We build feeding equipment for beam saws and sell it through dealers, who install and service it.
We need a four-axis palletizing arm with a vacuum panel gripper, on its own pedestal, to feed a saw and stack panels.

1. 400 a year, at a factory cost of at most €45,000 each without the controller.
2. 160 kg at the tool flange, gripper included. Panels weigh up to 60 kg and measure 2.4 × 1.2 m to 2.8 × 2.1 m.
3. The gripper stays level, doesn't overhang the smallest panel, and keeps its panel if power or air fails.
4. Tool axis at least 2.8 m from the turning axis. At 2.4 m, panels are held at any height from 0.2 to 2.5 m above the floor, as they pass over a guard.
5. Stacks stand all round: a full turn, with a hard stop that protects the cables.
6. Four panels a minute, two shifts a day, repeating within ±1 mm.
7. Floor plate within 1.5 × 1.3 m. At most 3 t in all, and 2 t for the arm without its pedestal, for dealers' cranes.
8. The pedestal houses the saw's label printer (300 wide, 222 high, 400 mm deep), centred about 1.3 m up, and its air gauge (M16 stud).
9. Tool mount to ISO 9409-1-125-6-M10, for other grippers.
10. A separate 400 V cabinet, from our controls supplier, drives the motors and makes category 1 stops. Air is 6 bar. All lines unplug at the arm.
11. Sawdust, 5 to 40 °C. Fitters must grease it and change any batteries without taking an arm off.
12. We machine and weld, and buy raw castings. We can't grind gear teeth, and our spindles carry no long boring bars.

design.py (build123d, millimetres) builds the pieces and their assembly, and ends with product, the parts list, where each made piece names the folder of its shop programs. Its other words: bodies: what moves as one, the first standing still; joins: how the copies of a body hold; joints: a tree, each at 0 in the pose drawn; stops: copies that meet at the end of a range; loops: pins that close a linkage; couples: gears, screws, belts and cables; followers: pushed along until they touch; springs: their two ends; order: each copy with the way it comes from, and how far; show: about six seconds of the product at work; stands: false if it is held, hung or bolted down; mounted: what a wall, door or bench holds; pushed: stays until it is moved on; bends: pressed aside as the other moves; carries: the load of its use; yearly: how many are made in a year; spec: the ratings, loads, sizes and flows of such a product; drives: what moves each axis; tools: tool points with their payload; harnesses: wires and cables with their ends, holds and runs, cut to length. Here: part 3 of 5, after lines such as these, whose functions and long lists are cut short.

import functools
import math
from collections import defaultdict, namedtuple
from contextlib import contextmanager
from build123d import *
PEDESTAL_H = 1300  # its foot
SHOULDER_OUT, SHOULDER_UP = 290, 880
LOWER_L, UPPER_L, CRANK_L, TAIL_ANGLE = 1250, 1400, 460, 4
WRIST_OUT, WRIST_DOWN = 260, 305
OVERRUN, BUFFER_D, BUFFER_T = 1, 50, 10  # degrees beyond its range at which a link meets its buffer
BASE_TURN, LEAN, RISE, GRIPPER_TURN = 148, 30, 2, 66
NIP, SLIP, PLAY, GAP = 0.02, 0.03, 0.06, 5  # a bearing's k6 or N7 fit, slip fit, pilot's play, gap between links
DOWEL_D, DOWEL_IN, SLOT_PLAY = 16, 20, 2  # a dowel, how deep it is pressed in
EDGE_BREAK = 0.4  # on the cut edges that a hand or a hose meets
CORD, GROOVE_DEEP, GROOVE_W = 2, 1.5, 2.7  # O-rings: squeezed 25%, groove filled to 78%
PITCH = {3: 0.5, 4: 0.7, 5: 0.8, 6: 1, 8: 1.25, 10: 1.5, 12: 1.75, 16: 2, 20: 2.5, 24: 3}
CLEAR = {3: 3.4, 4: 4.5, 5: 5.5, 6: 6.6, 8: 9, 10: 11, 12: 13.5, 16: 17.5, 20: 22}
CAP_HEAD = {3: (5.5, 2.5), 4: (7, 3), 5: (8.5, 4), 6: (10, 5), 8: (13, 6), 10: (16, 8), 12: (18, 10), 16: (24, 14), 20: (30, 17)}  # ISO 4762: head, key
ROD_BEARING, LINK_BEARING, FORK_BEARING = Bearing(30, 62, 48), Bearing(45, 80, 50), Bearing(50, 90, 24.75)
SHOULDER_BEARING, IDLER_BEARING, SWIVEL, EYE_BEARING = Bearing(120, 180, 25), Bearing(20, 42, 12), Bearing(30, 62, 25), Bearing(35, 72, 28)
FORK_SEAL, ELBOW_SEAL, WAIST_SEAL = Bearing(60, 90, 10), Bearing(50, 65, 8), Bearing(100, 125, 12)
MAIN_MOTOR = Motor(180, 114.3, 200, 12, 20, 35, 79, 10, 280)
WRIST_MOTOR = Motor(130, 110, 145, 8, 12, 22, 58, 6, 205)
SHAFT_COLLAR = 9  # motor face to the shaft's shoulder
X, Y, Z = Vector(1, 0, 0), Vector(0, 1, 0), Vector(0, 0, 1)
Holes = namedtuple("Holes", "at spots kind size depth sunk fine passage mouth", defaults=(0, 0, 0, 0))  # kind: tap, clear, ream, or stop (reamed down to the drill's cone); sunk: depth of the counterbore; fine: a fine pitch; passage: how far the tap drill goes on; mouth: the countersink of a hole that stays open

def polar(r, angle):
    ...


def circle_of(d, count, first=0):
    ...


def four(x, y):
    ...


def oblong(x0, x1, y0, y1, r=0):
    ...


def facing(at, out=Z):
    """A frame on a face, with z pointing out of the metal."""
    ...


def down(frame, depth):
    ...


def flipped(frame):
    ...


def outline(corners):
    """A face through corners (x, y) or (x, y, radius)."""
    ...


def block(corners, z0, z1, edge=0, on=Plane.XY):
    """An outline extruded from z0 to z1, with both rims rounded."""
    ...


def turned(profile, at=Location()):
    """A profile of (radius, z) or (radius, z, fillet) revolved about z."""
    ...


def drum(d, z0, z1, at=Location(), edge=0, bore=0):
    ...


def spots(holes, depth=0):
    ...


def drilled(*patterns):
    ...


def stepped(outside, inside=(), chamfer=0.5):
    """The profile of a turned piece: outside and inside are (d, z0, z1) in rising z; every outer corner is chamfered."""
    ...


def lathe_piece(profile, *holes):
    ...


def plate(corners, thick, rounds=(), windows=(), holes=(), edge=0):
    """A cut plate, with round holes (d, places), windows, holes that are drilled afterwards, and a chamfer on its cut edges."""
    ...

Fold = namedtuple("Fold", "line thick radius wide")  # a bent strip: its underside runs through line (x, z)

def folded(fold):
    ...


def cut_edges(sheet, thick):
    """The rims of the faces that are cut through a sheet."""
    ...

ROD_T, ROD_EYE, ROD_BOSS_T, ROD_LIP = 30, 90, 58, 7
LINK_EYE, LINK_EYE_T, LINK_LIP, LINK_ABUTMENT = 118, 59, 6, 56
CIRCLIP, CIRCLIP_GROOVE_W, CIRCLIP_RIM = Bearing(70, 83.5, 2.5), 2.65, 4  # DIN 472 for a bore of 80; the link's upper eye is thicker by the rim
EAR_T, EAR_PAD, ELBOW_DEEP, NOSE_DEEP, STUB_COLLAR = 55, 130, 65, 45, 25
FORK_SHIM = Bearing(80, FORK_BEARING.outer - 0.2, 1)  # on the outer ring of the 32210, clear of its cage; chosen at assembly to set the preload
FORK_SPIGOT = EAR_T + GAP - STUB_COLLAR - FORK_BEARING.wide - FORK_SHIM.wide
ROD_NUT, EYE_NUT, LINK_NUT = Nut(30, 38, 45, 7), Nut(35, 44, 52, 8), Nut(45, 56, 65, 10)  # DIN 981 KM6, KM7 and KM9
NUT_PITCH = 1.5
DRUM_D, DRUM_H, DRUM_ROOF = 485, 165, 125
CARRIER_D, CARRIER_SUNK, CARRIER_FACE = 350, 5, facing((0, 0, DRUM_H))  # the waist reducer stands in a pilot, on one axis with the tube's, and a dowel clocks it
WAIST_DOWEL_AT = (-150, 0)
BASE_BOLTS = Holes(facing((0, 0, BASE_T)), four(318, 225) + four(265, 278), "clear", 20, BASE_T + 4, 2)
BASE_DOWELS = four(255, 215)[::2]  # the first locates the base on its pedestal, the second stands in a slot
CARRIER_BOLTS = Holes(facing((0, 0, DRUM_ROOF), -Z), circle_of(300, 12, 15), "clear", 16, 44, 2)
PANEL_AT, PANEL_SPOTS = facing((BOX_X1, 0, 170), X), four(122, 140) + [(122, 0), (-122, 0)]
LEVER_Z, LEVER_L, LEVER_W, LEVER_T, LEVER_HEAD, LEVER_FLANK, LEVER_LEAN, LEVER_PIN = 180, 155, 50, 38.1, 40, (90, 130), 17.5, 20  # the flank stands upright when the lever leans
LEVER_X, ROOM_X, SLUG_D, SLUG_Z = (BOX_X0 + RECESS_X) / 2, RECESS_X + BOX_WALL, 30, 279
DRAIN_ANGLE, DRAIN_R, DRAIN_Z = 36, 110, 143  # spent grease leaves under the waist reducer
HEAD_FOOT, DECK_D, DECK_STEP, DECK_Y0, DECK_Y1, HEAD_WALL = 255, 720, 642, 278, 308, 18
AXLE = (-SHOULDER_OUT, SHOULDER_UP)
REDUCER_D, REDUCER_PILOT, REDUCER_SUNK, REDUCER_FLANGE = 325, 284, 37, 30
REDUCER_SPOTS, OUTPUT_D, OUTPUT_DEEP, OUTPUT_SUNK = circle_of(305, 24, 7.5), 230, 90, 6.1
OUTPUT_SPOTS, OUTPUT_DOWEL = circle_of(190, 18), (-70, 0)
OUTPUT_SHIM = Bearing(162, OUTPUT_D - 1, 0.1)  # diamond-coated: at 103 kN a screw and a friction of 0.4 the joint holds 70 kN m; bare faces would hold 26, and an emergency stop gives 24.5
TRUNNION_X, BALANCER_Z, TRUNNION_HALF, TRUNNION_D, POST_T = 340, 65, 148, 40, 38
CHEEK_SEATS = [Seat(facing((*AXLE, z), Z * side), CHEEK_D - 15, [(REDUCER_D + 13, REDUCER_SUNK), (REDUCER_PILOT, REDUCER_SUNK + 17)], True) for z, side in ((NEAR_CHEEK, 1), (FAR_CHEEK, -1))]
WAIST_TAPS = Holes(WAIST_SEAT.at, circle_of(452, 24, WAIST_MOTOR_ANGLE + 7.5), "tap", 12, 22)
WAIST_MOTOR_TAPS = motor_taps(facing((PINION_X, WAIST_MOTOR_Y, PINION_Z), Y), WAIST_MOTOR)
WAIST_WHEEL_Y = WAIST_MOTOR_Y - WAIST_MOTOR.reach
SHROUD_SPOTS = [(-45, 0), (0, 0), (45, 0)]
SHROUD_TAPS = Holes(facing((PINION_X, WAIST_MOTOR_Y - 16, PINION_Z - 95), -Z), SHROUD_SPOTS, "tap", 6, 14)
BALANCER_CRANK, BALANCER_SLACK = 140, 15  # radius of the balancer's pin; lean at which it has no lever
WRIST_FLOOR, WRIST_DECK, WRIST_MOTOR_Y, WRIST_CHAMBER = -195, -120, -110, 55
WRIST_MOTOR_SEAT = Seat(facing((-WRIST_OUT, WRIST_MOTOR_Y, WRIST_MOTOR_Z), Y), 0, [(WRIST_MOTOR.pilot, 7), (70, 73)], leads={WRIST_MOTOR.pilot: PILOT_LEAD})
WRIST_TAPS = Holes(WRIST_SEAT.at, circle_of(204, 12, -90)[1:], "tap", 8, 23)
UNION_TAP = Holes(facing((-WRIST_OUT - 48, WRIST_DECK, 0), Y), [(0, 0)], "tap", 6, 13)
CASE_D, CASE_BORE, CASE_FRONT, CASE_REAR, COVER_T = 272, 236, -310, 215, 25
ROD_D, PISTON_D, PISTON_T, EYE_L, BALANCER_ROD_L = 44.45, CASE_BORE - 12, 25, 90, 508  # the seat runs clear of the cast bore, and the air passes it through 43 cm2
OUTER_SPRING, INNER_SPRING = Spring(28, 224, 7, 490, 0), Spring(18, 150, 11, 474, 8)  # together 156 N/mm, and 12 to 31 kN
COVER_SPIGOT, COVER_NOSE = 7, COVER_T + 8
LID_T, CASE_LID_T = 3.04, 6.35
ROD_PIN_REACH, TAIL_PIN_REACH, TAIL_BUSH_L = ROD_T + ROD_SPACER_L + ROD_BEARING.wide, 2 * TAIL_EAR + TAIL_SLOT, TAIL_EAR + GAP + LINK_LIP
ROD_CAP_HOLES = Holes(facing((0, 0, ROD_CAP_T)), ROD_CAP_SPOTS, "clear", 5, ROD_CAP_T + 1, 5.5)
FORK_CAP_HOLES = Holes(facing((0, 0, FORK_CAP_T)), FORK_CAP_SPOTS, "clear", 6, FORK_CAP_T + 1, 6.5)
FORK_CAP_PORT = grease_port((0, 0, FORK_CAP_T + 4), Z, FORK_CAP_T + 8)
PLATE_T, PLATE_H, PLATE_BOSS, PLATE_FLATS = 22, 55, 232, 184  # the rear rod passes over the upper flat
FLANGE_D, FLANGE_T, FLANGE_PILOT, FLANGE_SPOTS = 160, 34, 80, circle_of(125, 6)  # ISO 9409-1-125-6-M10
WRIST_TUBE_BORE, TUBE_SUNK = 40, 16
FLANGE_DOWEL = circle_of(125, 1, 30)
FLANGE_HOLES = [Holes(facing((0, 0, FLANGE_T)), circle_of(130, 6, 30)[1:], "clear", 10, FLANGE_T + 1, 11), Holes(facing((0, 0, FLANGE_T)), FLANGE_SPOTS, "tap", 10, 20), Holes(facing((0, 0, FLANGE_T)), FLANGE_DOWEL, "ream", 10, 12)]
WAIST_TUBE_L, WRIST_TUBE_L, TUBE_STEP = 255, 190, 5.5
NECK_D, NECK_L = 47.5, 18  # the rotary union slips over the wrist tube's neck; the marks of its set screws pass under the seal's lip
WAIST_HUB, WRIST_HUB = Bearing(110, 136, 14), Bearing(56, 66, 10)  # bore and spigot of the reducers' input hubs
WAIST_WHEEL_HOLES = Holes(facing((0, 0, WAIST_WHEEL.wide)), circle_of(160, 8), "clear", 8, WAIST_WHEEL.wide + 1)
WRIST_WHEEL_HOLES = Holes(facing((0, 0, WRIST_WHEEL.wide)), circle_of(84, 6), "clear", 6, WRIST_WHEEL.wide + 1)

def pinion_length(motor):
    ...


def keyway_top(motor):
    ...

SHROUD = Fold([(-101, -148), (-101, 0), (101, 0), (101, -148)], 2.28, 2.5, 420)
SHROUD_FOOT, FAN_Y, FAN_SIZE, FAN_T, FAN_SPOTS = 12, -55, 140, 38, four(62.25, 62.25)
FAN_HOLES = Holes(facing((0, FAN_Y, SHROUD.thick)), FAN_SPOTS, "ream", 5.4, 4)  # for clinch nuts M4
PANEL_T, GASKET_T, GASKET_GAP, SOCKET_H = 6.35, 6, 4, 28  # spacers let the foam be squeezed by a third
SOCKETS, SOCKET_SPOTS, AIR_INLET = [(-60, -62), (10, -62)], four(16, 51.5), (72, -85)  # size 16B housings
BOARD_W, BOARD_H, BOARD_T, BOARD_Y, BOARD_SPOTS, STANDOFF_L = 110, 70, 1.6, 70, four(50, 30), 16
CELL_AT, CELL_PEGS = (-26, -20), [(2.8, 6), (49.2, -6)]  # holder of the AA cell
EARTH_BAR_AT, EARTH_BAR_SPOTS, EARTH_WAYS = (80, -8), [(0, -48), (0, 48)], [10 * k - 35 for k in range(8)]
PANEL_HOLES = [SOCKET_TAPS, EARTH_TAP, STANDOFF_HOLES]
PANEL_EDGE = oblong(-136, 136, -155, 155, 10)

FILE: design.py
def make_fan_shroud(holes=(FAN_HOLES,), edge=EDGE_BREAK):
    with BuildPart() as part:
        add(folded(SHROUD))
        with BuildSketch():
            with Locations((0, FAN_Y)):
                Circle(FAN_SIZE / 2 - 4)
            with Locations(*[(x, SHROUD_FOOT - SHROUD.wide / 2) for x, _ in SHROUD_SPOTS]):
                Circle(CLEAR[6] / 2)
            add(outline(oblong(-55, 55, 95, 230, 12)))  # for the motor's plugs
        extrude(amount=SHROUD.thick, mode=Mode.SUBTRACT)
        if edge:
            chamfer(cut_edges(part, SHROUD.thick), edge)
        if holes:
            add(drilled(*holes), mode=Mode.SUBTRACT)
    return part.part


def make_connector_panel(holes=PANEL_HOLES, edge=EDGE_BREAK):
    return plate(PANEL_EDGE, PANEL_T, [(CLEAR[6], PANEL_SPOTS), (16.5, [AIR_INLET])], [oblong(x - 17.5, x + 17.5, y - 43, y + 43, 3) for x, y in SOCKETS], holes, edge)


def make_panel_gasket():
    return plate(PANEL_EDGE, GASKET_T, [(10, PANEL_SPOTS)], [oblong(-109, 109, -129, 129, 14)])


def make_battery_board():
    return plate(oblong(-BOARD_W / 2, BOARD_W / 2, -BOARD_H / 2, BOARD_H / 2), BOARD_T, [(3.2, BOARD_SPOTS), (2.6, [(CELL_AT[0] + x, CELL_AT[1] + y) for x, y in CELL_PEGS])])


# ---- Pedestal: the base's frame, z = 0 on the floor
STAND_X0, STAND_X1, STAND_Y0, STAND_Y1, STAND_H = -775, 385, -410, 565, PEDESTAL_H + 172
STAND_WALL, SEAT_T, SOLE_T, SOLE_RIM, BAY_X = 6.35, 25.4, 19.05, 90, -420
WALL_H = STAND_H - SOLE_T
PRINTER_X, PRINTER_W, PRINTER_H, PRINTER_DEEP, PRINTER_Z = -592, 300, 222, 400, PEDESTAL_H - 112
ANCHORS = [(x, y) for x in (STAND_X0 - 50, STAND_X1 + 50) for y in (STAND_Y0 - 50, -80, 235, STAND_Y1 + 50)]
PILLAR_D, PILLARS = 25.4, [(-395, -370), (-395, 525), (345, -370), (345, 525)]
PILLAR_H = STAND_H - PEDESTAL_H
PILLAR_TAP = Holes(facing((0, 0, PILLAR_H)), [(0, 0)], "tap", 8, 18)
SEAT_HOLES = [Holes(facing((0, 0, SEAT_T)), BASE_BOLTS.spots, "tap", 20, 31), Holes(facing((0, 0, SEAT_T)), BASE_DOWELS, "ream", DOWEL_D, 27)]
INNER_Y0, INNER_Y1 = STAND_Y0 + STAND_WALL, STAND_Y1 - STAND_WALL
APRON_H, GAUGE_AT = 140, (-165, STAND_H - 55)


def make_sole_plate(edge=EDGE_BREAK):
    return plate(oblong(STAND_X0 - SOLE_RIM, STAND_X1 + SOLE_RIM, STAND_Y0 - SOLE_RIM, STAND_Y1 + SOLE_RIM, 30), SOLE_T, [(CLEAR[20], ANCHORS)], [oblong(BAY_X + 60, STAND_X1 - 60, STAND_Y0 + 60, STAND_Y1 - 60, 40)], edge=edge)

def make_front_wall(edge=EDGE_BREAK):
    return plate(oblong(STAND_X0, STAND_X1, SOLE_T, STAND_H), STAND_WALL, [(CLEAR[16], [GAUGE_AT])], [oblong(PRINTER_X - PRINTER_W / 2 - 4, PRINTER_X + PRINTER_W / 2 + 4, PRINTER_Z - 2, PRINTER_Z + PRINTER_H + 4, 4)], edge=edge)


def make_front_apron(edge=EDGE_BREAK):
    return plate(oblong(BAY_X, STAND_X1, STAND_H - APRON_H, STAND_H), STAND_WALL, [(CLEAR[16], [GAUGE_AT])], edge=edge)


def make_back_wall(edge=EDGE_BREAK):
    return plate(oblong(STAND_X0, STAND_X1, SOLE_T, STAND_H), STAND_WALL, edge=edge)


def make_end_wall():
    return plate(oblong(INNER_Y0, INNER_Y1, SOLE_T, STAND_H), STAND_WALL)


def make_duct_wall():
    notch = [(250, STAND_H), (250, PEDESTAL_H, 8), (-250, PEDESTAL_H, 8), (-250, STAND_H)]
    return plate([(INNER_Y0, SOLE_T), (INNER_Y1, SOLE_T), (INNER_Y1, STAND_H), *notch, (INNER_Y0, STAND_H)], STAND_WALL)


def make_bulkhead():
    return plate(oblong(INNER_Y0, INNER_Y1, SOLE_T, PEDESTAL_H - SEAT_T), STAND_WALL, windows=[oblong(-150, 300, 250, 900, 100)])


def make_seat_plate(holes=SEAT_HOLES):
    return plate(oblong(BAY_X - 12, STAND_X1 - STAND_WALL, INNER_Y0, INNER_Y1), SEAT_T, [(200, [(0, 0)])], holes=holes)


def make_printer_shelf():
    return plate(oblong(STAND_X0 + STAND_WALL, BAY_X, INNER_Y1 - PRINTER_DEEP - 20, INNER_Y1), STAND_WALL)


def make_cowl_pillar():
    return lathe_piece(stepped([(PILLAR_D, 0, PILLAR_H)], chamfer=math.inf), PILLAR_TAP)


def make_cowl_top(edge=EDGE_BREAK):
    r = DRUM_D / 2 + 7.5
    return plate([(STAND_X0, STAND_Y0), (STAND_X1, STAND_Y0), (STAND_X1, -r, 5), (-r, -r, r), (-r, r, r), (STAND_X1, r, 5), (STAND_X1, STAND_Y1), (STAND_X0, STAND_Y1)], LID_T, [(CLEAR[8] + 1, PILLARS)], edge=edge)


# ---- Gripper: origin on the tool flange, z up, x along the panel
BED_X, BED_Y, BED_Z, BED_T = 1150, 565, -400, 9.53
RAIL_W, RAIL_H, TUBE_WALL, RAIL_Y, RAIL_ENDS = 50.8, 76.2, 4.76, 465, (-770, 990)
BEAM_W, BEAM_Y, STRUT_W, THIN_WALL = 12.7, 110, 31.75, 3.18
BRIDGE_T, BRIDGE_TOP, DOUBLER_T = 6.35, 150, 12.7
RAIL_TOP = BED_Z + RAIL_H
BRIDGE = Fold([(-RAIL_Y - 42, RAIL_TOP), (-RAIL_Y + 10, RAIL_TOP), (-BRIDGE_TOP, -BRIDGE_T), (BRIDGE_TOP, -BRIDGE_T), (RAIL_Y - 10, RAIL_TOP), (RAIL_Y + 42, RAIL_TOP)], BRIDGE_T, 10, 520)
STRUT_TOP, STRUT_FOOT = Vector(215, BEAM_Y, -BRIDGE_T - RAIL_H / 2), Vector(715, RAIL_Y, BED_Z + RAIL_H / 2)
BRACE_TOP, BRACE_FOOT = Vector(STRUT_TOP.X, 32, -BRIDGE_T - RAIL_H), Vector(STRUT_TOP.X, RAIL_Y - 34, BED_Z)  # they keep the bridge from swaying
RUNG_AT = STRUT_TOP + (STRUT_FOOT - STRUT_TOP) * 0.36
Mitred = namedtuple("Mitred", "long start end")  # a tube of the frame, and the angles of its two cuts
STRUT_SPREAD, BRACE_LEAN = (STRUT_FOOT - STRUT_TOP).get_angle(Y), (BRACE_FOOT - BRACE_TOP).get_angle(-Z)
STRUT, BRACE = Mitred((STRUT_FOOT - STRUT_TOP).length, STRUT_SPREAD, STRUT_SPREAD), Mitred((BRACE_FOOT - BRACE_TOP).length, BRACE_LEAN, BRACE_LEAN)
RUNG = Mitred(2 * RUNG_AT.Y - STRUT_W / math.sin(math.radians(STRUT_SPREAD)), STRUT_SPREAD - 90, 90 - STRUT_SPREAD)
VALVE_X, VALVE_UP, VALVE_SPOTS = -480, 160, four(175, 25)
VALVE_STAND = Fold([(-300, 0), (-250, 0), (-250, VALVE_UP), (250, VALVE_UP), (250, 0), (300, 0)], 4.76, 6, 90)
VALVE_HOLES = Holes(facing((0, 0, VALVE_UP + VALVE_STAND.thick)), VALVE_SPOTS, "clear", 6, 6)
CUP_D, CUP_X, CUP_Y, CUP_DROP, CUP_TOP = 60, 1105, 540, 48, 16
CUP_PORT, HIGH_PORT, GROMMET_UP, FITTING_L, HOSE_LOOP = 26, 52, 56, 23, 110  # beside a rail the elbow stands higher, and its tube runs free for the stem's stroke
HALF_CUPS = [(-CUP_X, 45), (-CUP_X, 370), (-CUP_X, 455), (-CUP_X, CUP_Y), (-1010, CUP_Y), (-920, CUP_Y), (130, CUP_Y), (320, CUP_Y), (510, CUP_Y), (1020, CUP_Y), (CUP_X, CUP_Y), (CUP_X, 455), (CUP_X, 370), (CUP_X, 45)]
CUPS = [(x, side * y) for side in (1, -1) for x, y in HALF_CUPS]
RAIL_CUPS = HALF_CUPS[6:10]
TANK_AT, TANK_SPOTS, TANK_D, TANK_L = (0, -240), [(-170, 0), (170, 0)], 100, 300
EJECTOR_AT, EJECTOR_SPOTS = (-770, -315), four(45, 122)
SWITCHES, SWITCH_SPOTS = [(x, side * y) for x, y in ((225, CUP_Y + 2), (415, CUP_Y + 2), (1030, 250)) for side in (1, -1)], [(-55, 0), (55, 0)]
SENSOR_EYE = 18  # the sensors look down through the bed
SADDLES = [(x, side * y, side * a) for side in (1, -1) for x, y, a in ((-900, 250, 130), (-800, 488, 0), (1010, 478, 0), (285, 368, 180), (-400, 368, 180))] + [(VALVE_X - 70, 0, 180)]  # x, y, heading
BED_TOP = facing((0, 0, BED_T))
BED_HOLES = [Holes(BED_TOP, CUPS, "tap", 12, 17), Holes(BED_TOP * Pos(*EJECTOR_AT), EJECTOR_SPOTS, "tap", 6, 15), Holes(BED_TOP, [(x + u, y) for x, y in SWITCHES for u, _ in SWITCH_SPOTS], "tap", 5, 15), Holes(BED_TOP, [at[:2] for at in SADDLES], "tap", 6, 15),
             Holes(BED_TOP * Pos(*TANK_AT), TANK_SPOTS, "tap", 6, 15)]


def box_tube(w, h, wall, z0, z1):
    with BuildPart() as part:
        with BuildSketch(Plane.XY.offset(z0)):
            Rectangle(w, h)
            Rectangle(w - 2 * wall, h - 2 * wall, mode=Mode.SUBTRACT)
        extrude(amount=z1 - z0)
    return part.part


def make_suction_bed(holes=BED_HOLES, edge=EDGE_BREAK):
    return plate(oblong(-BED_X, BED_X, -BED_Y, BED_Y, 15), BED_T, [(SENSOR_EYE, SWITCHES)],
                 [oblong(265, 940, -350, 350, 60), oblong(-170, 170, -215, 400, 40), oblong(-420, -250, -345, 345, 40), oblong(-1050, -590, -160, 200, 60), oblong(-850, -590, 250, 400, 40)], holes, edge)  # openings


RAIL_HOLES = Holes(facing((RAIL_W / 2, GROMMET_UP - RAIL_H / 2, 0), X), [(0, x - HOSE_LOOP) for x, _ in RAIL_CUPS], "clear", 20, RAIL_W + 1)  # the vacuum tubes leave here


def make_gripper_rail():
    return union(box_tube(RAIL_W, RAIL_H, TUBE_WALL, *RAIL_ENDS), less=drilled(RAIL_HOLES))


def make_gripper_beam():
    with BuildPart() as part:
        Box(BEAM_W, RAIL_H, BRIDGE.wide)
    return part.part


def make_cross_beam():
    return box_tube(RAIL_W, RAIL_H, TUBE_WALL, BEAM_W - BEAM_Y, BEAM_Y - BEAM_W)


def mitred_tube(cut):
    start, end = (STRUT_W * math.tan(math.radians(angle)) for angle in (cut.start, cut.end))
    with BuildPart() as part:
        add(box_tube(STRUT_W, STRUT_W, THIN_WALL, -abs(start), cut.long + abs(end)))
        add(block([(-STRUT_W, -start), (STRUT_W, start), (STRUT_W, cut.long + end), (-STRUT_W, cut.long - end)], -STRUT_W, STRUT_W, on=Plane.XZ), mode=Mode.INTERSECT)
    return part.part


def make_gripper_strut():
    return mitred_tube(STRUT)


def make_gripper_brace():
    return mitred_tube(BRACE)


def make_gripper_rung():
    return mitred_tube(RUNG)


HUB_ROUNDS = [(60, [(0, 0)]), (CLEAR[10], FLANGE_SPOTS)]
BRIDGE_DOWEL = Holes(facing((0, 0, 0)), [(x, -y) for x, y in FLANGE_DOWEL], "ream", 10, BRIDGE_T + 1)
DOUBLER_TAP = Holes(facing((0, 85, 0), -Z), [(0, 0)], "tap", 6, 15)  # for a tie saddle


def make_gripper_bridge(holes=(BRIDGE_DOWEL,), edge=EDGE_BREAK):
    with BuildPart() as part:
        add(folded(BRIDGE))
        if edge:
            chamfer(cut_edges(part, BRIDGE_T), edge)
        for d, places in HUB_ROUNDS:
            with Locations(*places):
                Hole(d / 2, BRIDGE_T)
        if holes:
            add(drilled(*holes), mode=Mode.SUBTRACT)
    return part.part


def make_gripper_doubler(holes=(DOUBLER_TAP,)):
    return plate(oblong(BEAM_W - BEAM_Y, BEAM_Y - BEAM_W, RAIL_W / 2 - STRUT_TOP.X, STRUT_TOP.X - RAIL_W / 2), DOUBLER_T, HUB_ROUNDS, holes=holes)


def make_valve_stand(holes=(VALVE_HOLES,), edge=EDGE_BREAK):
    with BuildPart() as part:
        add(folded(VALVE_STAND))
        if edge:
            chamfer(cut_edges(part, VALVE_STAND.thick), edge)
        if holes:
            add(drilled(*holes), mode=Mode.SUBTRACT)
    return part.part


# ---- Bought parts, to their catalogue sizes
def tube(bore, d, z0, z1):
    return lathe_piece([(bore / 2, z0), (d / 2, z0), (d / 2, z1), (bore / 2, z1)])


def make_screw(size, long):
    head, key = CAP_HEAD[size]
    with BuildPart() as part:
        revolve(Plane.XZ * outline([(0, -long), (size / 2 - 0.6, -long), (size / 2, 0.6 - long), (size / 2, 0), (head / 2, 0), (head / 2, 0.9 * size), (0.44 * head, size), (0, size)]), Axis.Z)
        with BuildSketch(Plane.XY.offset(size)):
            RegularPolygon(key / 2, 6, major_radius=False)
        extrude(amount=-0.55 * size, mode=Mode.SUBTRACT)
    return part.part


def make_dowel(d, long):
    return lathe_piece(stepped([(d, 0, long)], chamfer=d / 10))


def make_inner_ring(b):
    mid, rib, side = (b.bore + b.outer) / 2, (b.outer - b.bore) / 6, b.wide / 4
    return lathe_piece(stepped([(mid - rib, 0, side), (mid + rib, side, 3 * side), (mid - rib, 3 * side, b.wide)], [(b.bore, 0, b.wide)], 0.3))


def make_outer_ring(b):
    return lathe_piece(stepped([(b.outer, 0, b.wide)], raceway(b), 0.3))


def raceway(b):
    mid, rib, side = (b.bore + b.outer) / 2 + 0.04, (b.outer - b.bore) / 6, b.wide / 4 - 0.02
    return [(mid, 0, side), (mid + rib, side, b.wide - side), (mid, b.wide - side, b.wide)]


def make_lip_seal(s):
    r0, r1 = s.bore / 2, s.outer / 2
    return lathe_piece([(r0 + 1, 0), (r1, 0), (r1, s.wide), (r1 - 2, s.wide), (r1 - 2, 2), (r0 + 2.5, 2), (r0 + 2.5, s.wide - 1), (r0 + 1, s.wide - 1), (r0, s.wide - 2.5), (r0, s.wide - 3)])


def make_locknut(nut):
    with BuildPart() as part:
        revolve(Plane.XZ * outline([(nut.bore / 2, 0), (nut.face / 2, 0), (nut.outer / 2, 2), (nut.outer / 2, nut.wide), (nut.bore / 2, nut.wide)]), Axis.Z)
        with PolarLocations(nut.outer / 2, 4):
            Box(4, 5, 2 * nut.wide, mode=Mode.SUBTRACT)
    return part.part


def hexagon(across, z0, z1):
    return block([polar(across / math.sqrt(3), 60 * k) for k in range(6)], z0, z1)


def union(*solids, less=()):
    with BuildPart() as part:
        add(list(solids))
        for cut in less:
            add(cut, mode=Mode.SUBTRACT)
    return part.part


SOCKET_SIZES = {"M40": (52, 47, 17), "M23": (34, 29, 13), "M12": (22, 16, 13)}  # shell, mouth, depth


def motor_sockets(motor):
    """Size and mouth of the power and the encoder socket; both look toward -y."""
    return ("M23" if motor == WRIST_MOTOR else "M40", Vector(0, -motor.square / 2 - 3, motor.long - 80)), ("M12", Vector(0, -0.3 * motor.square - 16, motor.long - 22))


def make_motor(motor):
    """An AC servo with brake and absolute encoder; the flange is on z = 0."""
    half, stack = motor.square / 2, motor.long - 102
    flat, side = 0.97 * half, 0.4 * half
    ribbed = [(s * x, s * y, 6) for s in (1, -1) for x, y in ((flat, -side), (flat, side), (side, flat), (-side, flat))]
    with BuildPart() as part:
        add([block(oblong(-half, half, -half, half, 0.2 * half), 0, motor.flange), drum(motor.pilot - PLAY, -3, 1)])
        seams = motor.flange, motor.flange + 22, stack - 26, stack
        add([block(ribbed, z0 - 1.5, z1, 2) for z0, z1 in zip(seams, seams[1:])])  # the stator between its two end shields
        add([drum(0.1 * half, motor.long - 52, motor.long - 42, Pos(*at), 1) for at in circle_of(1.42 * half, 4, 45)])  # screws of the brake
        add(drum(1.8 * half, stack - 2, motor.long - 46, edge=8))  # brake
        add(drum(1.2 * half, motor.long - 60, motor.long, edge=10))  # encoder
        for size, at in motor_sockets(motor):
            shell, mouth, deep = SOCKET_SIZES[size]
            add(drum(shell, -30, 0, facing(at, -Y)))
            add(drum(mouth, -deep, 0, facing(at, -Y), bore=mouth / 2), mode=Mode.SUBTRACT)
        add([drum(half + 2, motor.flange + 9, stack - 9), drum(motor.shaft + 8.1, -4, motor.long - 29), drum(1.4 * half + 2, stack + 39, stack + 49)], mode=Mode.SUBTRACT)
        with Locations(*circle_of(motor.circle, 4, 45)):
            Hole(CLEAR[motor.screw] / 2, motor.flange)
    return part.part


def make_rotor(motor):
    half, stack = motor.square / 2, motor.long - 102
    with BuildPart() as part:
        add([drum(motor.shaft, -motor.reach, 0), drum(motor.shaft + 8, -SHAFT_COLLAR, motor.long - 30), drum(half, motor.flange + 10, stack - 10), drum(1.4 * half, stack + 40, stack + 48)])
        add(block(oblong(0, keyway_top(motor) - 0.3, 0.02 - motor.key / 2, motor.key / 2 - 0.02), 3 - motor.reach, -SHAFT_COLLAR - 6))  # key
        add(drilled(shaft_tap(motor)), mode=Mode.SUBTRACT)
    return part.part


def shaft_tap(motor):
    return Holes(facing((0, 0, -motor.reach), -Z), [(0, 0)], "tap", motor.screw, 2.5 * motor.screw)


# Cycloidal reducers: pin ring and main bearings in the case; crankshafts and discs in the carrier. Their mounting sizes are estimates
ORing = namedtuple("ORing", "bore z")
SHOULDER_RING, WAIST_RING, WRIST_RING = (ORing(round(pilot - 2 * GROOVE_DEEP), z) for pilot, z in ((REDUCER_PILOT, REDUCER_FLANGE + 3), (400, HEAD_FOOT - DRUM_H + 5), (182, -4)))  # on the pilots
TUBE_RING, FLANGE_RING = ORing(108, GROOVE_DEEP - CORD / 2), ORing(90, WRIST_DOWN + WRIST_FLOOR - FLANGE_T - GROOVE_DEEP + CORD / 2)  # in the carriers' faces


def pilot_groove(ring):
    return tube(ring.bore, ring.bore + 2 * CORD, ring.z - GROOVE_W / 2, ring.z + GROOVE_W / 2)


def face_groove(ring):
    return tube(ring.bore + CORD - GROOVE_W, ring.bore + CORD + GROOVE_W, ring.z - CORD / 2, ring.z + CORD / 2)


def make_shoulder_case():
    profile = stepped([(REDUCER_PILOT - PLAY, 15 - OUTPUT_DEEP, 0), (REDUCER_D, 0, REDUCER_FLANGE), (REDUCER_PILOT, REDUCER_FLANGE, REDUCER_FLANGE + 6)],
                      [(OUTPUT_D + 0.1, 15 - OUTPUT_DEEP, -55.05), (256.1, -55.05, 10.05), (OUTPUT_D + 0.1, 10.05, REDUCER_FLANGE + 6)])
    return union(lathe_piece(profile, Holes(facing((0, 0, REDUCER_FLANGE)), REDUCER_SPOTS, "clear", 12, REDUCER_FLANGE + 1)), less=[pilot_groove(SHOULDER_RING)])


OUTPUT_BOLTS = Holes(facing((0, 0, 34)), OUTPUT_SPOTS, "clear", 16, 126, 18)
CARRIER_DOWEL = Holes(facing((0, 0, -OUTPUT_DEEP), -Z), [OUTPUT_DOWEL], "ream", DOWEL_D, DOWEL_IN)


def grease_ways(d, circle, z0, z1, first=0):
    """The room round a carrier's three crankshafts, by which grease passes the discs."""
    return [drum(d, z0, z1, Pos(*at)) for at in circle_of(circle, 3, first)]


def make_shoulder_carrier():
    profile = stepped([(OUTPUT_D - PLAY, -OUTPUT_DEEP, -55), (256, -55, 10), (OUTPUT_D - PLAY, 10, 34)], [(42, -OUTPUT_DEEP, -8), (60, -8, 34)])
    return union(lathe_piece(profile, OUTPUT_BOLTS, CARRIER_DOWEL), less=grease_ways(24, 100, -OUTPUT_DEEP, 34))


def make_friction_shim():
    r0, r1, thick = OUTPUT_SHIM.bore / 2, OUTPUT_SHIM.outer / 2, OUTPUT_SHIM.wide
    return lathe_piece([(r0, 0), (r1, 0), (r1, thick), (r0, thick)], Holes(facing((0, 0, thick)), OUTPUT_SPOTS, "clear", 16, 1))


def make_input_gear():
    long = pinion_length(MAIN_MOTOR)
    with BuildPart() as part:
        add(turned(stepped([(40, -56, -10), (58, -10, long)], [(CLEAR[12], -56, 0), (MAIN_MOTOR.shaft + SLIP, 0, long)])))
        Box(keyway_top(MAIN_MOTOR), MAIN_MOTOR.key, long, align=(Align.MIN, Align.CENTER, Align.MIN), mode=Mode.SUBTRACT)
    return part.part


WAIST_DEEP, WAIST_FLANGE = HEAD_FOOT - DRUM_H, 27
WAIST_CARRIER_TAPS = Holes(facing((0, 0, 0), -Z), CARRIER_BOLTS.spots, "tap", 16, 28)
WAIST_DOWEL = Holes(WAIST_CARRIER_TAPS.at, [WAIST_DOWEL_AT], "ream", DOWEL_D, DOWEL_IN)
WAIST_HUB_TAPS = Holes(facing((0, 0, WAIST_WHEEL_Y - DRUM_H)), WAIST_WHEEL_HOLES.spots, "tap", 8, 18)
WRIST_FLANGE, WRIST_DEEP, WRIST_WHEEL_UP = 70, WRIST_DOWN + WRIST_FLOOR - FLANGE_T, WRIST_MOTOR_Y - WRIST_MOTOR.reach - WRIST_FLOOR
WRIST_CARRIER_TAPS = Holes(facing((0, 0, WRIST_DEEP)), FLANGE_HOLES[0].spots, "tap", 10, 20)
WRIST_HUB_TAPS = Holes(facing((0, 0, -WRIST_WHEEL_UP), -Z), WRIST_WHEEL_HOLES.spots, "tap", 6, 15)


def make_waist_case():
    under = WAIST_DEEP - WAIST_FLANGE
    profile = stepped([(428, 8, under), (480, under, WAIST_DEEP), (400 - PLAY, WAIST_DEEP, WAIST_DEEP + 11)], [(350.1, 8, 24.95), (380.1, 24.95, 80.05), (350.1, 80.05, WAIST_DEEP + 11)], 1)
    return union(lathe_piece(profile, Holes(facing((0, 0, under), -Z), WAIST_TAPS.spots, "clear", 12, WAIST_FLANGE + 1)), less=[pilot_groove(WAIST_RING)])


def make_waist_carrier():
    profile = stepped([(CARRIER_D - PLAY, 0, 25), (380, 25, 80), (CARRIER_D, 80, 125)], [(WAIST_SEAL.bore + 0.5, 0, 60), (140.1, 60, 79.95), (170.1, 79.95, 102.05), (140.1, 102.05, 125)], 1)
    return union(lathe_piece(profile, WAIST_CARRIER_TAPS, WAIST_DOWEL), less=[face_groove(TUBE_RING), *grease_ways(30, 2 * DRAIN_R, 0, 125, DRAIN_ANGLE)])


def make_waist_hub():
    top = WAIST_HUB_TAPS.at.position.Z
    return lathe_piece(stepped([(140, 60.1, 80), (170, 80, 102), (140, 102, top - 28), (184, top - 28, top), (WAIST_HUB.outer - 0.04, top, top + WAIST_HUB.wide)], [(WAIST_HUB.bore, 60.1, top + WAIST_HUB.wide)]), WAIST_HUB_TAPS)


def make_wrist_case():
    profile = stepped([(182 - PLAY, -8, 0), (226, 0, WRIST_FLANGE)], [(160.1, -8, 9.95), (176.1, 9.95, 58.05), (160.1, 58.05, WRIST_FLANGE)], 1)
    return union(lathe_piece(profile, Holes(facing((0, 0, WRIST_FLANGE)), WRIST_TAPS.spots, "clear", 8, WRIST_FLANGE + 1)), less=[pilot_groove(WRIST_RING)])


def make_wrist_carrier():
    profile = stepped([(160, -5, 10), (176, 10, 58), (160, 58, WRIST_DEEP)], [(72.1, -5, 3.95), (90.1, 3.95, 17.05), (72.1, 17.05, 25), (57, 25, 56), (112, 56, 62), (57, 62, WRIST_DEEP - 6), (FLANGE_PILOT, WRIST_DEEP - 6, WRIST_DEEP)])
    return union(lathe_piece(profile, WRIST_CARRIER_TAPS), less=[face_groove(FLANGE_RING), *grease_ways(10, 106, -5, 60)])


def make_wrist_hub():
    top = -WRIST_WHEEL_UP
    return lathe_piece(stepped([(WRIST_HUB.outer - 0.04, top - WRIST_HUB.wide, top), (100, top, -6), (72, -6, 4), (90, 4, 17), (72, 17, 24.9)], [(WRIST_HUB.bore, top - WRIST_HUB.wide, 24.9)]), WRIST_HUB_TAPS)


def make_buffer():
    return union(drum(BUFFER_D, 0, BUFFER_T, edge=1.5), drum(10, -13, 1))


DOG_L, DOG_THREAD, WAND, WAND_L, SWITCH_L = 70, 11, oblong(-0.25, 0.25, -3, 3), 156, 30


def make_overrun_dog():
    return union(drum(6, -DOG_THREAD, 1), drum(8, 0, DOG_L + 1), drum(13, DOG_L, DOG_L + 5.5, edge=0.5), less=[hexagon(4, DOG_L + 2, DOG_L + 6)])


def make_overrun_switch():
    return union(drum(16, -16, 1), hexagon(22, 0, 8), drum(20, 7, SWITCH_L, edge=2), less=[block(WAND, -17, 0)])


def make_switch_wand():
    return block(WAND, -WAND_L, 0)


SWIVEL_ENDS = 24, -42


def make_air_swivel():
    return union(drum(14, 7, SWIVEL_ENDS[0]), hexagon(19, 0, 8), drum(16, -18, 1), drum(13.5, SWIVEL_ENDS[1], -17), less=[drum(6, *SWIVEL_ENDS[::-1])])


UNION_D, UNION_H, UNION_COLLAR, UNION_GLAND, UNION_FOOT, SET_SCREW_L = 56, 72, 62, 16, 34, 8
COLLAR_TAPS = [Holes(Rot(0, 0, a) * facing((UNION_COLLAR / 2, 0, -7), X), [(0, 0)], "tap", 5, 9) for a in (-20, 70)]
UNION_AT = facing((-WRIST_OUT, FLANGE_T - TUBE_SUNK + WRIST_TUBE_L - WRIST_DOWN, 0), Y)


def make_union_stator():
    foot = UNION_AT.inverse() * UNION_TAP.at
    return union(turned(stepped([(UNION_D, 4.5, UNION_H)], [(30.1, 4.5, 9.95), (36.1, 9.95, 50.05), (0, 50.05, UNION_H)], 1)), drum(14, 0, UNION_FOOT, foot),
                 foot * block(oblong(0, 22, -6, 6), UNION_FOOT - 3, UNION_FOOT), less=[drum(CLEAR[6], 0, UNION_FOOT, foot)])  # with its torque arm


def make_union_rotor():
    return union(lathe_piece(stepped([(UNION_COLLAR, 1 - NECK_L, 4), (30, 4, 10), (36, 10, 50)], [(NECK_D, 1 - NECK_L, 0), (0, 0, 50)]), *COLLAR_TAPS), drum(32, -UNION_GLAND, 1, edge=2))  # hose and lead leave by a gland


def make_set_screw(size, long):
    return union(turned([(0, -long), (size / 2 - 0.6, -long), (size / 2, 0.6 - long), (size / 2, 0), (0, 0)]), less=[hexagon(size / 2, -2.3, 1)])


def make_circlip():
    r = CIRCLIP.bore / 2 + 2.5
    return union(tube(CIRCLIP.bore, CIRCLIP.outer, 0, CIRCLIP.wide), less=[block(oblong(0, CIRCLIP.outer, -9, 9), 0, CIRCLIP.wide), *[drum(3, 0, CIRCLIP.wide, Pos(*polar(r, a))) for a in (-20, 20)]])


def make_breather():
    return union(drum(12, -7, 1), hexagon(22, 0, 4), drum(46, 3.5, 10, edge=2), less=[drum(7, -8, 6), drum(2.5, -24, 24, facing((0, 0, 5.5), X))])


def make_fan():
    half = FAN_SIZE / 2
    with BuildPart() as part:
        add(block(oblong(-half, half, -half, half, 8), 0, FAN_T))
        Hole(half - 4, FAN_T)
        with Locations(*FAN_SPOTS):
            Hole(CLEAR[4] / 2, FAN_T)
        add(drum(48, 4, FAN_T))
        with Locations((0, 0, FAN_T - 1)), PolarLocations(45, 8):  # guard
            Box(46, 2, 2)
        add([drum(2 * r + 2, FAN_T - 2, FAN_T, bore=2 * r - 2) for r in (33, 44, 55)])
        with Locations((0, 0, 18)), PolarLocations(42, 7):  # blades
            Box(42, 26, 1.5, rotation=(40, 0, 0))
    return part.part


def pegs(d, reach, z):
    """The hood's pegs, over which the lever's spring cheeks latch."""
    return [drum(d, -reach, reach, facing((0, y, z + 10), X)) for y in (-14, 14)]


def make_socket(code):
    """code: where its coding pin stands."""
    return union(block(oblong(-21.5, 21.5, -56.5, 56.5, 4), 0, 4), block(oblong(-21.5, 21.5, -46.5, 46.5, 4), 3, SOCKET_H), block(oblong(-17, 17, -42.5, 42.5, 3), -12, 1),
                 *[block(oblong(x, x + 1.2, -24, 24), 6, SOCKET_H + 18) for x in (-22.8, 21.6)], drum(8, -23.5, 23.5, facing((0, 0, 12), X)),  # locking lever
                 drum(4, SOCKET_H - 1, SOCKET_H + 12, Pos(*code)), less=[*[drum(CLEAR[4], -1, 5, Pos(*at)) for at in SOCKET_SPOTS], *pegs(8.1, 26, SOCKET_H)])


HOOD_H = 85


def make_hood(code):
    return union(block(oblong(-21.5, 21.5, -46.5, 46.5, 6), 0, 60, 3), hexagon(36, 59, 72), drum(34, 70, HOOD_H, edge=3), *pegs(8, 22.2, 0), less=[drum(4.4, -1, 14, Pos(*code))])


EARTH_BAR_T = 10


def make_earth_bar():
    return union(block(oblong(-6, 6, -55, 55), 0, EARTH_BAR_T), *[drum(6, EARTH_BAR_T - 1, EARTH_BAR_T + 3, Pos(0, y)) for y in EARTH_WAYS], less=[drum(CLEAR[5], 0, EARTH_BAR_T, Pos(*at)) for at in EARTH_BAR_SPOTS])


def make_air_inlet():
    return union(drum(16, -22, 1), hexagon(22, 0, 8), drum(17, 7, 26), less=[drum(8, -23, 27)])


def make_nipple(size):
    return union(drum(size, -5.5, 1), hexagon(size + 1, 0, 4), turned([(0, 3), (2.4, 3), (2.4, 6), (3.3, 8, 1), (2, 10.5), (0, 10.5)]))


def make_port_plug():
    return union(drum(8, -8, 1), drum(12, 0, 3), less=[hexagon(4, -1, 4)])


def make_drain_plug():
    return union(drum(20, -10, 0), less=[hexagon(10, -5, 1)])


def make_clinch_nut():
    return union(tube(4, 7.9, 0, 2), tube(4, 5.4, -0.9, 0))


def make_stop_nut():
    return union(hexagon(10, 0, 5.2), drum(9.4, 4, 7, edge=0.8), less=[drum(6, 0, 7)])


def make_eyebolt():
    return union(drum(24, -36, 1), drum(50, 0, 14), Pos(0, 0, 46) * (Plane.XZ * Solid.make_torus(35, 10)))


def make_cup():
    """A flat cup on a sprung M12 stem; z = 0 under the bed."""
    top = BED_T + CUP_TOP
    return lathe_piece([(CUP_D / 2 - 3, -CUP_DROP), (CUP_D / 2, -CUP_DROP), (CUP_D / 2, 2 - CUP_DROP), (11, 20 - CUP_DROP), (11, 26 - CUP_DROP), (5, 26 - CUP_DROP), (5, -7), (10, -7), (10, 0), (6, 0), (6, BED_T + 6), (4.9, BED_T + 6), (4.9, top), (3, top),
                        (3, top - 8), (2, top - 8), (2, 14 - CUP_DROP), (9, 14 - CUP_DROP)])


def make_elbow(port):
    up = port - CUP_TOP
    mouth = facing((FITTING_L, 0, up), X)
    return union(drum(6, -5.5, 1), hexagon(10, 0, up - 4), drum(14, -FITTING_L - 7, 0, mouth, 2), less=[drum(3.5, -6, up), drum(6, -FITTING_L - 2, 0, mouth)])


def make_grommet():
    return lathe_piece(stepped([(27, -TUBE_WALL - 1.5, -TUBE_WALL), (CLEAR[20], -TUBE_WALL, 0), (27, 0, 1.5)], [(18, -TUBE_WALL - 1.5, 1.5)], 0.7))


TANK_AXIS = facing((0, 0, TANK_D / 2 + 5), X)
TANK_PORTS = facing((40 - TANK_L / 2, 0, TANK_D + 25)), flipped(down(TANK_AXIS, TANK_L / 2 + 8))


def make_reservoir():
    return union(drum(TANK_D, -TANK_L / 2, TANK_L / 2, TANK_AXIS, 28), block(oblong(-TANK_L / 2 - 32, TANK_L / 2 + 32, -20, 20, 5), 0, 4), block(oblong(-100, 100, -16, 16), 3, 12), *[drum(16, -25, 0, at) for at in TANK_PORTS],
                 less=[drum(CLEAR[6], 0, 4, Pos(*at)) for at in TANK_SPOTS])


VALVE_DEEP, PORT_PITCH, PORT_UP, PORT_STAGGER = 90, 10.5, 24, 7  # two rows of ports
NODE_SOCKET, OUTPUT_SOCKET, INPUT_SOCKETS = facing((0, 0, 92)), facing((-150, 0, 100)), [facing((side * x, y, z), X * side) for side in (1, -1) for x, y, z in ((162, -8, 30), (161, 12, 62), (162, 32, 30))]


def make_valve_terminal():
    half = VALVE_DEEP / 2
    return union(block(oblong(-188, 188, -38, 38, 4), 0, 8), block(oblong(-162, 162, -half, half, 3), 0, 48), *[block(oblong(x - 9.5, x + 9.5, -40, 40, 2), 47, 92) for x in range(-126, 127, 21)],
                 block(oblong(138, 161, -42, 42, 3), 47, 100), block(oblong(-161, -138, -42, 42, 3), 47, 100),
                 less=[*[drum(CLEAR[6], -1, 9, Pos(*at)) for at in VALVE_SPOTS], drum(16, -10, 0, NODE_SOCKET, bore=8), *[drum(12, -8, 0, at, bore=6) for at in (OUTPUT_SOCKET, *INPUT_SOCKETS)]])


def make_ejector():
    return union(block(oblong(-60, 60, -132, 132, 5), 0, 5), block(oblong(-62, 62, -110, 110, 8), 0, 112, 3), block(oblong(-64, 64, -112, 112, 9), 92, 98), less=[drum(CLEAR[6], -1, 6, Pos(*at)) for at in EJECTOR_SPOTS])


def make_panel_sensor():
    return union(block(oblong(-64, 64, -14, 14, 3), 0, 6), block(oblong(-45, 45, -16, 16, 4), 0, 42, 2), less=[drum(CLEAR[5], -1, 7, Pos(*at)) for at in SWITCH_SPOTS])


def make_saddle():
    return union(drum(6, -10, 1), block(oblong(-9, 9, -8, 8), 0, 10), less=[block(oblong(-4, 4, -9, 9), 3, 7)])


POST_H = 70
POST_TAP = Holes(facing((0, 0, POST_H)), [(0, 0)], "tap", 6, 14)


def make_cable_post():
    return union(drum(6, -10, 1), hexagon(12, 0, POST_H), less=drilled(POST_TAP))


def make_gauge():
    return lathe_piece([(0, -25), (8, -25), (8, 0), (31.5, 0), (31.5, 14, 2), (27, 14), (27, 11), (0, 11)])


def make_thin_nut():
    return union(hexagon(24, 0, 8), less=[drum(16, 0, 8)])


def make_printer():
    half = PRINTER_W / 2
    face = Plane.XZ.offset(-1)
    return union(block(oblong(-half, half, -PRINTER_DEEP, 0, 5), 0, PRINTER_H),
                 less=[block(oblong(-130, 35, 22, 85, 4), 0, 45, on=face), block(oblong(-135, 40, 105, 210, 4), 0, 6, on=face), block(oblong(65, 130, 150, 190, 3), 0, 4, on=face)])


# ---- Where the links stand
STAND = Rot(0, 0, BASE_TURN)
BASE = STAND * Pos(0, 0, PEDESTAL_H)
HEAD = Pos(0, 0, PEDESTAL_H) * Location(Plane.XZ)
SHOULDER = HEAD * Pos(*AXLE)
STOP_DOG = Pos(0, 0, PEDESTAL_H + DECK_Y1) * Rot(0, 0, 180)
STOP_LEVER = BASE * facing((LEVER_X, 0, LEVER_Z), X) * Rot(0, 0, 90 + LEVER_LEAN)
ALONG_LOWER, ALONG_UPPER = Rot(0, 0, 90 + LEAN), Rot(0, 0, -RISE)
LOWER = SHOULDER * ALONG_LOWER
ELBOW = SHOULDER * Pos(*polar(LOWER_L, 90 + LEAN))
UPPER = ELBOW * ALONG_UPPER
WRIST = ELBOW * Pos(*polar(UPPER_L, 180 - RISE))
CRANK = SHOULDER * Rot(0, 0, TAIL_ANGLE - RISE)
LINK = SHOULDER * Pos(*polar(CRANK_L, TAIL_ANGLE - RISE)) * ALONG_LOWER
GRIPPER = Pos((WRIST * Pos(-WRIST_OUT, -WRIST_DOWN)).position) * Rot(0, 0, GRIPPER_TURN)
FLANGE = flipped(GRIPPER * Pos(0, 0, FLANGE_T) * Rot(0, 0, 90))
PANEL = BASE * PANEL_AT * Pos(0, 0, GASKET_GAP)
BOARD = flipped(PANEL * Pos(0, BOARD_Y, PANEL_T - STANDOFF_L))
VALVES = GRIPPER * Pos(VALVE_X, 0, BED_Z) * Rot(0, 0, 90) * VALVE_HOLES.at
EJECTOR = GRIPPER * Pos(*EJECTOR_AT, BED_Z)
TANK = GRIPPER * Pos(*TANK_AT, BED_Z)
DOUBLER = down(GRIPPER * Rot(0, 0, 90), BRIDGE_T + DOUBLER_T)
UNION = WRIST * UNION_AT
UNION_ROTOR = UNION * Rot(0, 0, GRIPPER_TURN)
EARTH_BAR = flipped(PANEL * Pos(*EARTH_BAR_AT))
SHROUD_AT = HEAD * SHROUD_TAPS.at * Rot(0, 0, 180) * Pos(0, SHROUD.wide / 2 - SHROUD_FOOT)
FAN = SHROUD_AT * Pos(0, FAN_Y, SHROUD.thick)
REDUCERS = {axis: HEAD * down(seat.at, REDUCER_SUNK) for axis, seat in zip("LU", CHEEK_SEATS)}
MOTORS = {"S": HEAD * WAIST_MOTOR_TAPS.at * Rot(0, 0, 180), "L": REDUCERS["L"] * Pos(0, 0, REDUCER_FLANGE + PLATE_H),
          "U": REDUCERS["U"] * Pos(0, 0, REDUCER_FLANGE + PLATE_H) * Rot(0, 0, 180), "T": WRIST * WRIST_MOTOR_SEAT.at}


def balancer_line(lean):
    """From the pin on the lower arm to the trunnions."""
    return Vector(TRUNNION_X + SHOULDER_OUT, 0) - Vector(*polar(BALANCER_CRANK, lean - BALANCER_SLACK))


BALANCER_SPAN = balancer_line(LEAN).length
BALANCER_TILT = math.degrees(math.asin(balancer_line(LEAN).Y / BALANCER_SPAN))
BALANCER = HEAD * Pos(TRUNNION_X, SHOULDER_UP, BALANCER_Z) * Rot(0, 0, BALANCER_TILT)

SPRING_FROM, SPRING_TO = CASE_FRONT + COVER_SPIGOT, EYE_L + BALANCER_ROD_L - BALANCER_SPAN


def point(frame, *at):
    return [round(v, 3) for v in (frame * Pos(*at) if at else frame).position]


def way(frame, direction=Z):
    return [round(v, 6) for v in (frame * Pos(direction)).position - frame.position]


# ---- The list of pieces
BLUE, WHITE, BLACK = "#1248b4 paint", "#f0f0ee paint", "#17181a paint"
IRON, ALLOY, STEEL, MILD, PIN_STEEL, PROFILE, SHEET_ALLOY = "ductile iron", "aluminium A356", "steel C45", "mild steel S235", "alloy steel 42CrMo4", "aluminium 6063-T6", "aluminium 5052-H32"
MADE = [(IRON, BLUE, "Base, Turning head, Lower arm, Crank, Curved link, Balancer case, Balancer eye"),
        ("cast iron", BLUE, "Counterweight"),
        (ALLOY, BLUE, "Upper arm, Elbow triangle, Rear rod, Top rod, Wrist housing"),
        (STEEL, BLUE, "Motor plate, Balancer cover, Rod cap, Link cap, Fork cap, Seal cap"),
        (STEEL, "blackened steel", "Spring seat, Crank journal, Crank sleeve, Inlet cover, Idler spacer, Rod spacer, Link spacer, Waist tube, Wrist tube, Guide tube, Tail bush"),
        (STEEL, "#b89a3c zinc steel", "Tool flange"),
        (PIN_STEEL, BLUE, "Rod pin, Tail pin, Crank pin, Trunnion pin, Stop dog"),
        ("wear steel 450 HB", BLUE, "Stop lever"),
        ("aluminium 1050-H14", "aluminium", "Stop slug"),
        (PIN_STEEL, "blackened steel", "Wrist pin, Elbow pin, Balancer pin, Idler axle"),
        ("hardened shaft steel", "steel", "Balancer rod"),
        ("spring steel", "blackened steel", "Outer spring, Inner spring"),
        (PIN_STEEL, "steel", "Waist wheel, Waist idler, Waist pinion, Wrist wheel, Wrist pinion"),
        (MILD, BLUE, "Connector panel, Arm hatch, Balancer lid"),
        (MILD, BLACK, "Fan shroud"),
        (MILD, WHITE, "Sole plate, Front wall, Front apron, Back wall, End wall, Duct wall, Bulkhead, Seat plate, Printer shelf, Cowl pillar, Cowl top"),
        (SHEET_ALLOY, WHITE, "Suction bed, Gripper bridge, Gripper doubler, Valve stand"),
        (PROFILE, WHITE, "Gripper rail, Gripper beam, Cross beam, Gripper strut, Gripper brace, Gripper rung"),
        ("foam", "black rubber", "Panel gasket"),
        ("FR4", "green", "Battery board")]
PIECES = {name: {"folder": name.lower().replace(" ", "_"), "material": material, "finish": finish} for material, finish, names in MADE for name in names.split(", ")}
SHAPES, ELBOWS, PLACES, BODIES, JOINS, ORDER = {}, {}, defaultdict(list), defaultdict(list), [], [[]]


def fitted_length(spring):
    return SPRING_TO - SPRING_FROM - 2 * spring.step


def spring_tube(spring):
    return tube(spring.outer - 2 * spring.wire, spring.outer, 0, fitted_length(spring))


def make_outer_spring():
    return spring_tube(OUTER_SPRING)


def make_inner_spring():
    return spring_tube(INNER_SPRING)


def bought(piece, sold_as, make, *sizes, **more):
    PIECES[piece], SHAPES[piece] = {"bought": sold_as, **more}, functools.partial(make, *sizes)
    return piece


def thread(size, start, end, male=False, pitch=None):
    return {"male": male, "d": size, "pitch": pitch or PITCH[size], "from": start, "to": end}


def tapped(holes):
    return [thread(holes.size, point(at), point(at, 0, 0, -holes.depth)) for at in spots(holes)]


def copies(piece, shape=None):
    shape = shape or SHAPES[piece]()
    return [place * shape for place in PLACES[piece]]


# ---- Assembly, step by step
# Screws are set with medium thread locker; those of reducers, motors, stop dog and balancer are of class 12.9. The faces of motors and reducer outputs
# get liquid gasket, at the shoulder only inside the friction shim's bore. Lip seals and end covers are drawn at their bores' size, without their rubber's oversize
def copy_of(piece, body, place):
    PLACES[piece].append(place)
    BODIES[body].append(f"{piece}-{len(PLACES[piece])}")
    return BODIES[body][-1]


def step(names, source=None, travel=0, **more):
    ORDER[-1].append({"put": names, **({"from": source, "travel": travel} if travel else {}), **more})


def put(piece, body, place, travel=0, source=Z, **joins):
    """One copy, which comes from source in its own frame; joins: press=, weld= the copies that it is joined to."""
    name = copy_of(piece, body, place)
    step([name], way(place, source), travel)
    JOINS.extend([name, other, how] for how, others in joins.items() for other in ([others] if isinstance(others, str) else others))
    return name


def unit(parts, travel=0, source=Z):
    """The parts (piece, body, place) of one bought unit."""
    names = [copy_of(*part) for part in parts]
    step(names, way(parts[0][2], source), travel)
    return names


@contextmanager
def group(name, source=None, travel=0, **more):
    ORDER.append([])
    yield
    steps = ORDER.pop()
    ORDER[-1].append({"group": name, "steps": steps})
    step(["@" + name], source, travel, **more)


def led_in(paths):
    """The last copies come round a corner, each along its path."""
    for k, path in enumerate(list(paths)[::-1], 1):
        ORDER[-1][-k] = {"put": ORDER[-1][-k]["put"], "path": path}


def several(piece, body, places, travel, source=Z):
    return [put(piece, body, place, travel, source) for place in places]


def screws(size, long, body, places, finish="blackened steel", name="Screw"):
    piece = bought(f"{name} M{size}x{long}", f"ISO4762 M{size}x{long}", make_screw, size, long, finish=finish)
    return several(piece, body, places, long + 2)


def screwed(frame, holes, long, body, lift=0, finish="blackened steel", name="Screw"):
    """Screws in a pattern of holes, their heads lift above its face or in its counterbores."""
    return screws(holes.size, long, body, [frame * at for at in spots(holes, holes.sunk - lift)], finish, name)


def dowels(d, long, body, places, into):
    names = several(bought(f"Dowel {d}x{long}", f"ISO2338 {d}x{long}", make_dowel, d, long), body, places, long + 2)
    JOINS.extend([name, into, "press"] for name in names)
    return names


def dowelled(frame, holes, body, into):
    """Dowels that are pressed to the bottom of their holes, and stand out by half."""
    dowels(holes.size, 2 * holes.depth, body, [frame * at for at in spots(holes, holes.depth)], into)


def bearing(name, sold_as, size, grams, place, housing, shaft, travel, source=Z):
    """housing, shaft: (body, the copy that the ring is pressed to, if it is there already)."""
    plain = (lambda b: tube(b.bore, 27, 0, b.wide), lambda b: tube(27.6, b.outer, 0, b.wide))
    inner, outer = plain if size == IDLER_BEARING else (make_inner_ring, make_outer_ring)
    rings = unit([(bought(f"{name} {ring}", sold_as, make, size, material="bearing steel 100Cr6", finish="steel", grams=grams / 2), body, place)
                  for ring, make, (body, _) in (("outer", outer, housing), ("inner", inner, shaft))], travel, source)
    JOINS.extend([ring, seat, "press"] for ring, (_, seat) in zip(rings, (housing, shaft)) if seat)
    return rings


def lip_seal(size, body, place, housing, travel, source=Z):
    sizes = "x".join(map(str, size))
    return put(bought(f"Lip seal {sizes}", f"radial shaft seal DIN 3760 {sizes} NBR", make_lip_seal, size, material="rubber NBR", finish="black rubber"), body, place, travel, source, press=housing)


def o_ring(ring, body, reducer, source=Z):
    put(bought(f"O-ring {ring.bore}", f"ORING {ring.bore}x{CORD}", Torus, (ring.bore + CORD) / 2, CORD / 2), body, reducer * Pos(0, 0, ring.z), 60, source)


def end_cover(d, thick, body, place, housing):
    put(bought(f"End cover {d}", f"end cover VK {d}x{thick} NBR", tube, 0, d, 0, thick, material="rubber NBR", finish="black rubber"), body, place, 30, press=housing)


def screw_in(piece, sold_as, make, size, long, body, place, pitch=None, material="steel", finish="zinc steel", **more):
    """A bought part with a male thread under its face."""
    return put(bought(piece, sold_as, make, material=material, finish=finish, threads=[thread(size, [0, 0, 0], [0, 0, -long], True, pitch)], **more), body, place, long + 8)


def nipple(body, place, size=8, piece="Grease nipple"):
    screw_in(piece, f"grease nipple DIN 71412 A M{size}x1", functools.partial(make_nipple, size), size, 5.5, body, place, 1)


def grease_plug(body, place):
    """Beyond the reducer or bearing; it comes out while grease is pumped in."""
    screw_in("Grease plug", "screw plug DIN 908 M8x1", make_port_plug, 8, 8, body, place, 1)


def buffers(body, frame, taps):
    for tap in taps:
        screw_in("Buffer", f"polyurethane stop buffer {BUFFER_D}x{BUFFER_T} on a steel plate with M10 stud", make_buffer, 10, 13, body, frame * tap.at, finish="black rubber", grams=65)


def earth_stud(body, place):
    put(bought("Earth lock washer", "serrated lock washer DIN 6798 A6.4", tube, 6.4, 11, 0, 2, material="steel", finish="zinc steel"), body, place, 12)
    put(bought("Earth screw", "ISO4762 M6x8", make_screw, 6, 8, finish="zinc steel"), body, place * Pos(0, 0, 2), 12)


def locknut(nut, body, place):
    piece = bought(f"Locknut M{nut.bore}", f"self-locking bearing nut, size KM{nut.bore // 5} M{nut.bore}x{NUT_PITCH}", make_locknut, nut, material="steel", finish="steel", threads=[thread(nut.bore, [0, 0, 0], [0, 0, nut.wide], pitch=NUT_PITCH)])
    return put(piece, body, place, 30)


def saddles(body, places):
    several(bought("Tie saddle", "cable tie mount with M6 stud", make_saddle, material="PA6", finish="black plastic", threads=[thread(6, [0, 0, 0], [0, 0, -10], True)]), body, places, 60)


def link_bearing(face, housing, shaft):
    return bearing("Link bearing", "sealed double-row tapered roller bearing 45x80x50", LINK_BEARING, 960, down(face, LINK_EYE_T - LINK_LIP), housing, shaft, 70)


def rod_pin(face, rod):
    return put("Rod pin", rod[0], down(face, ROD_BOSS_T + GAP + ROD_T), 105, -Z, press=rod[1])


def rod_pivot(face, carrier, rod, pin=None):
    """A levelling rod's pin, in the bearing behind the capped face of its carrier; carrier and rod are (body, copy)."""
    pin = pin or rod_pin(face, rod)
    pin_at = PLACES["Rod pin"][-1]
    put("Rod spacer", rod[0], pin_at * Pos(0, 0, ROD_T), 75)
    bearing("Rod bearing", "sealed double-row tapered roller bearing 30x62x48", ROD_BEARING, 620, down(face, ROD_BOSS_T - ROD_LIP), carrier, (rod[0], pin), 65)
    locknut(ROD_NUT, rod[0], pin_at * Pos(0, 0, ROD_PIN_REACH))
    put("Rod cap", carrier[0], face, 20)
    screwed(face, ROD_CAP_HOLES, 16, carrier[0], finish=BLUE)


def fork_pivot(face, fork, pin, cap="Fork cap"):
    """One ear of a fork: seal, tapered roller bearing, and the shim and cap that preload it; fork and pin are (body, copy)."""
    lip_seal(FORK_SEAL, fork[0], down(face, EAR_T - 3), fork[1], 180)
    bearing("Fork bearing", "tapered roller bearing 32210 50x90x24.75", FORK_BEARING, 620, down(face, EAR_T + GAP - STUB_COLLAR), fork, pin, 160)
    put(bought("Fork shim", "bearing shim ring 80x90x1", tube, FORK_SHIM.bore, FORK_SHIM.outer, 0, FORK_SHIM.wide, material="steel", finish="steel"), fork[0], down(face, FORK_SPIGOT + FORK_SHIM.wide), 130)
    copy = put(cap, fork[0], face, 130)
    screwed(face, FORK_CAP_HOLES, 20, fork[0], finish=BLUE)
    if cap == "Fork cap":  # in a seal cap the lip lets spent grease out
        grease_plug(fork[0], face * FORK_CAP_PORT.at)
    return copy


def servo(name, sold_as, motor, kg, axis, body, turn=0):
    return unit([(bought(name, sold_as, make_motor, motor, finish=BLACK, grams=700 * kg), body, MOTORS[axis]),
                 (bought(name + " rotor", sold_as, make_rotor, motor, finish="steel", grams=300 * kg, threads=tapped(shaft_tap(motor))), axis + " rotor", MOTORS[axis] * Rot(0, 0, turn))])


def pinion_on(piece, motor, axis, turn, washer, long):
    """A keyed pinion, drawn against the shaft's shoulder by a washer and an end screw."""
    end, body = MOTORS[axis] * Rot(0, 0, turn) * Pos(0, 0, -motor.reach - 1), axis + " rotor"
    put(piece, body, end, 80, -Z)
    put(bought(f"End washer M{motor.screw}", f"washer DIN 440 M{motor.screw}", tube, washer.bore, washer.outer, 0, washer.wide, material="steel", finish="zinc steel"), body, flipped(end), 20)
    screws(motor.screw, long, body, [flipped(end) * Pos(0, 0, washer.wide)])


def meshed(frame, gear, other_frame, other):
    """The turn of frame that sets a gap of its gear against a tooth of the other."""
    def toward(a, b):
        to = (a.inverse() * b).position
        return math.degrees(math.atan2(to.Y, to.X))
    return toward(frame, other_frame) + (toward(other_frame, frame) * other.teeth + 180) / gear.teeth
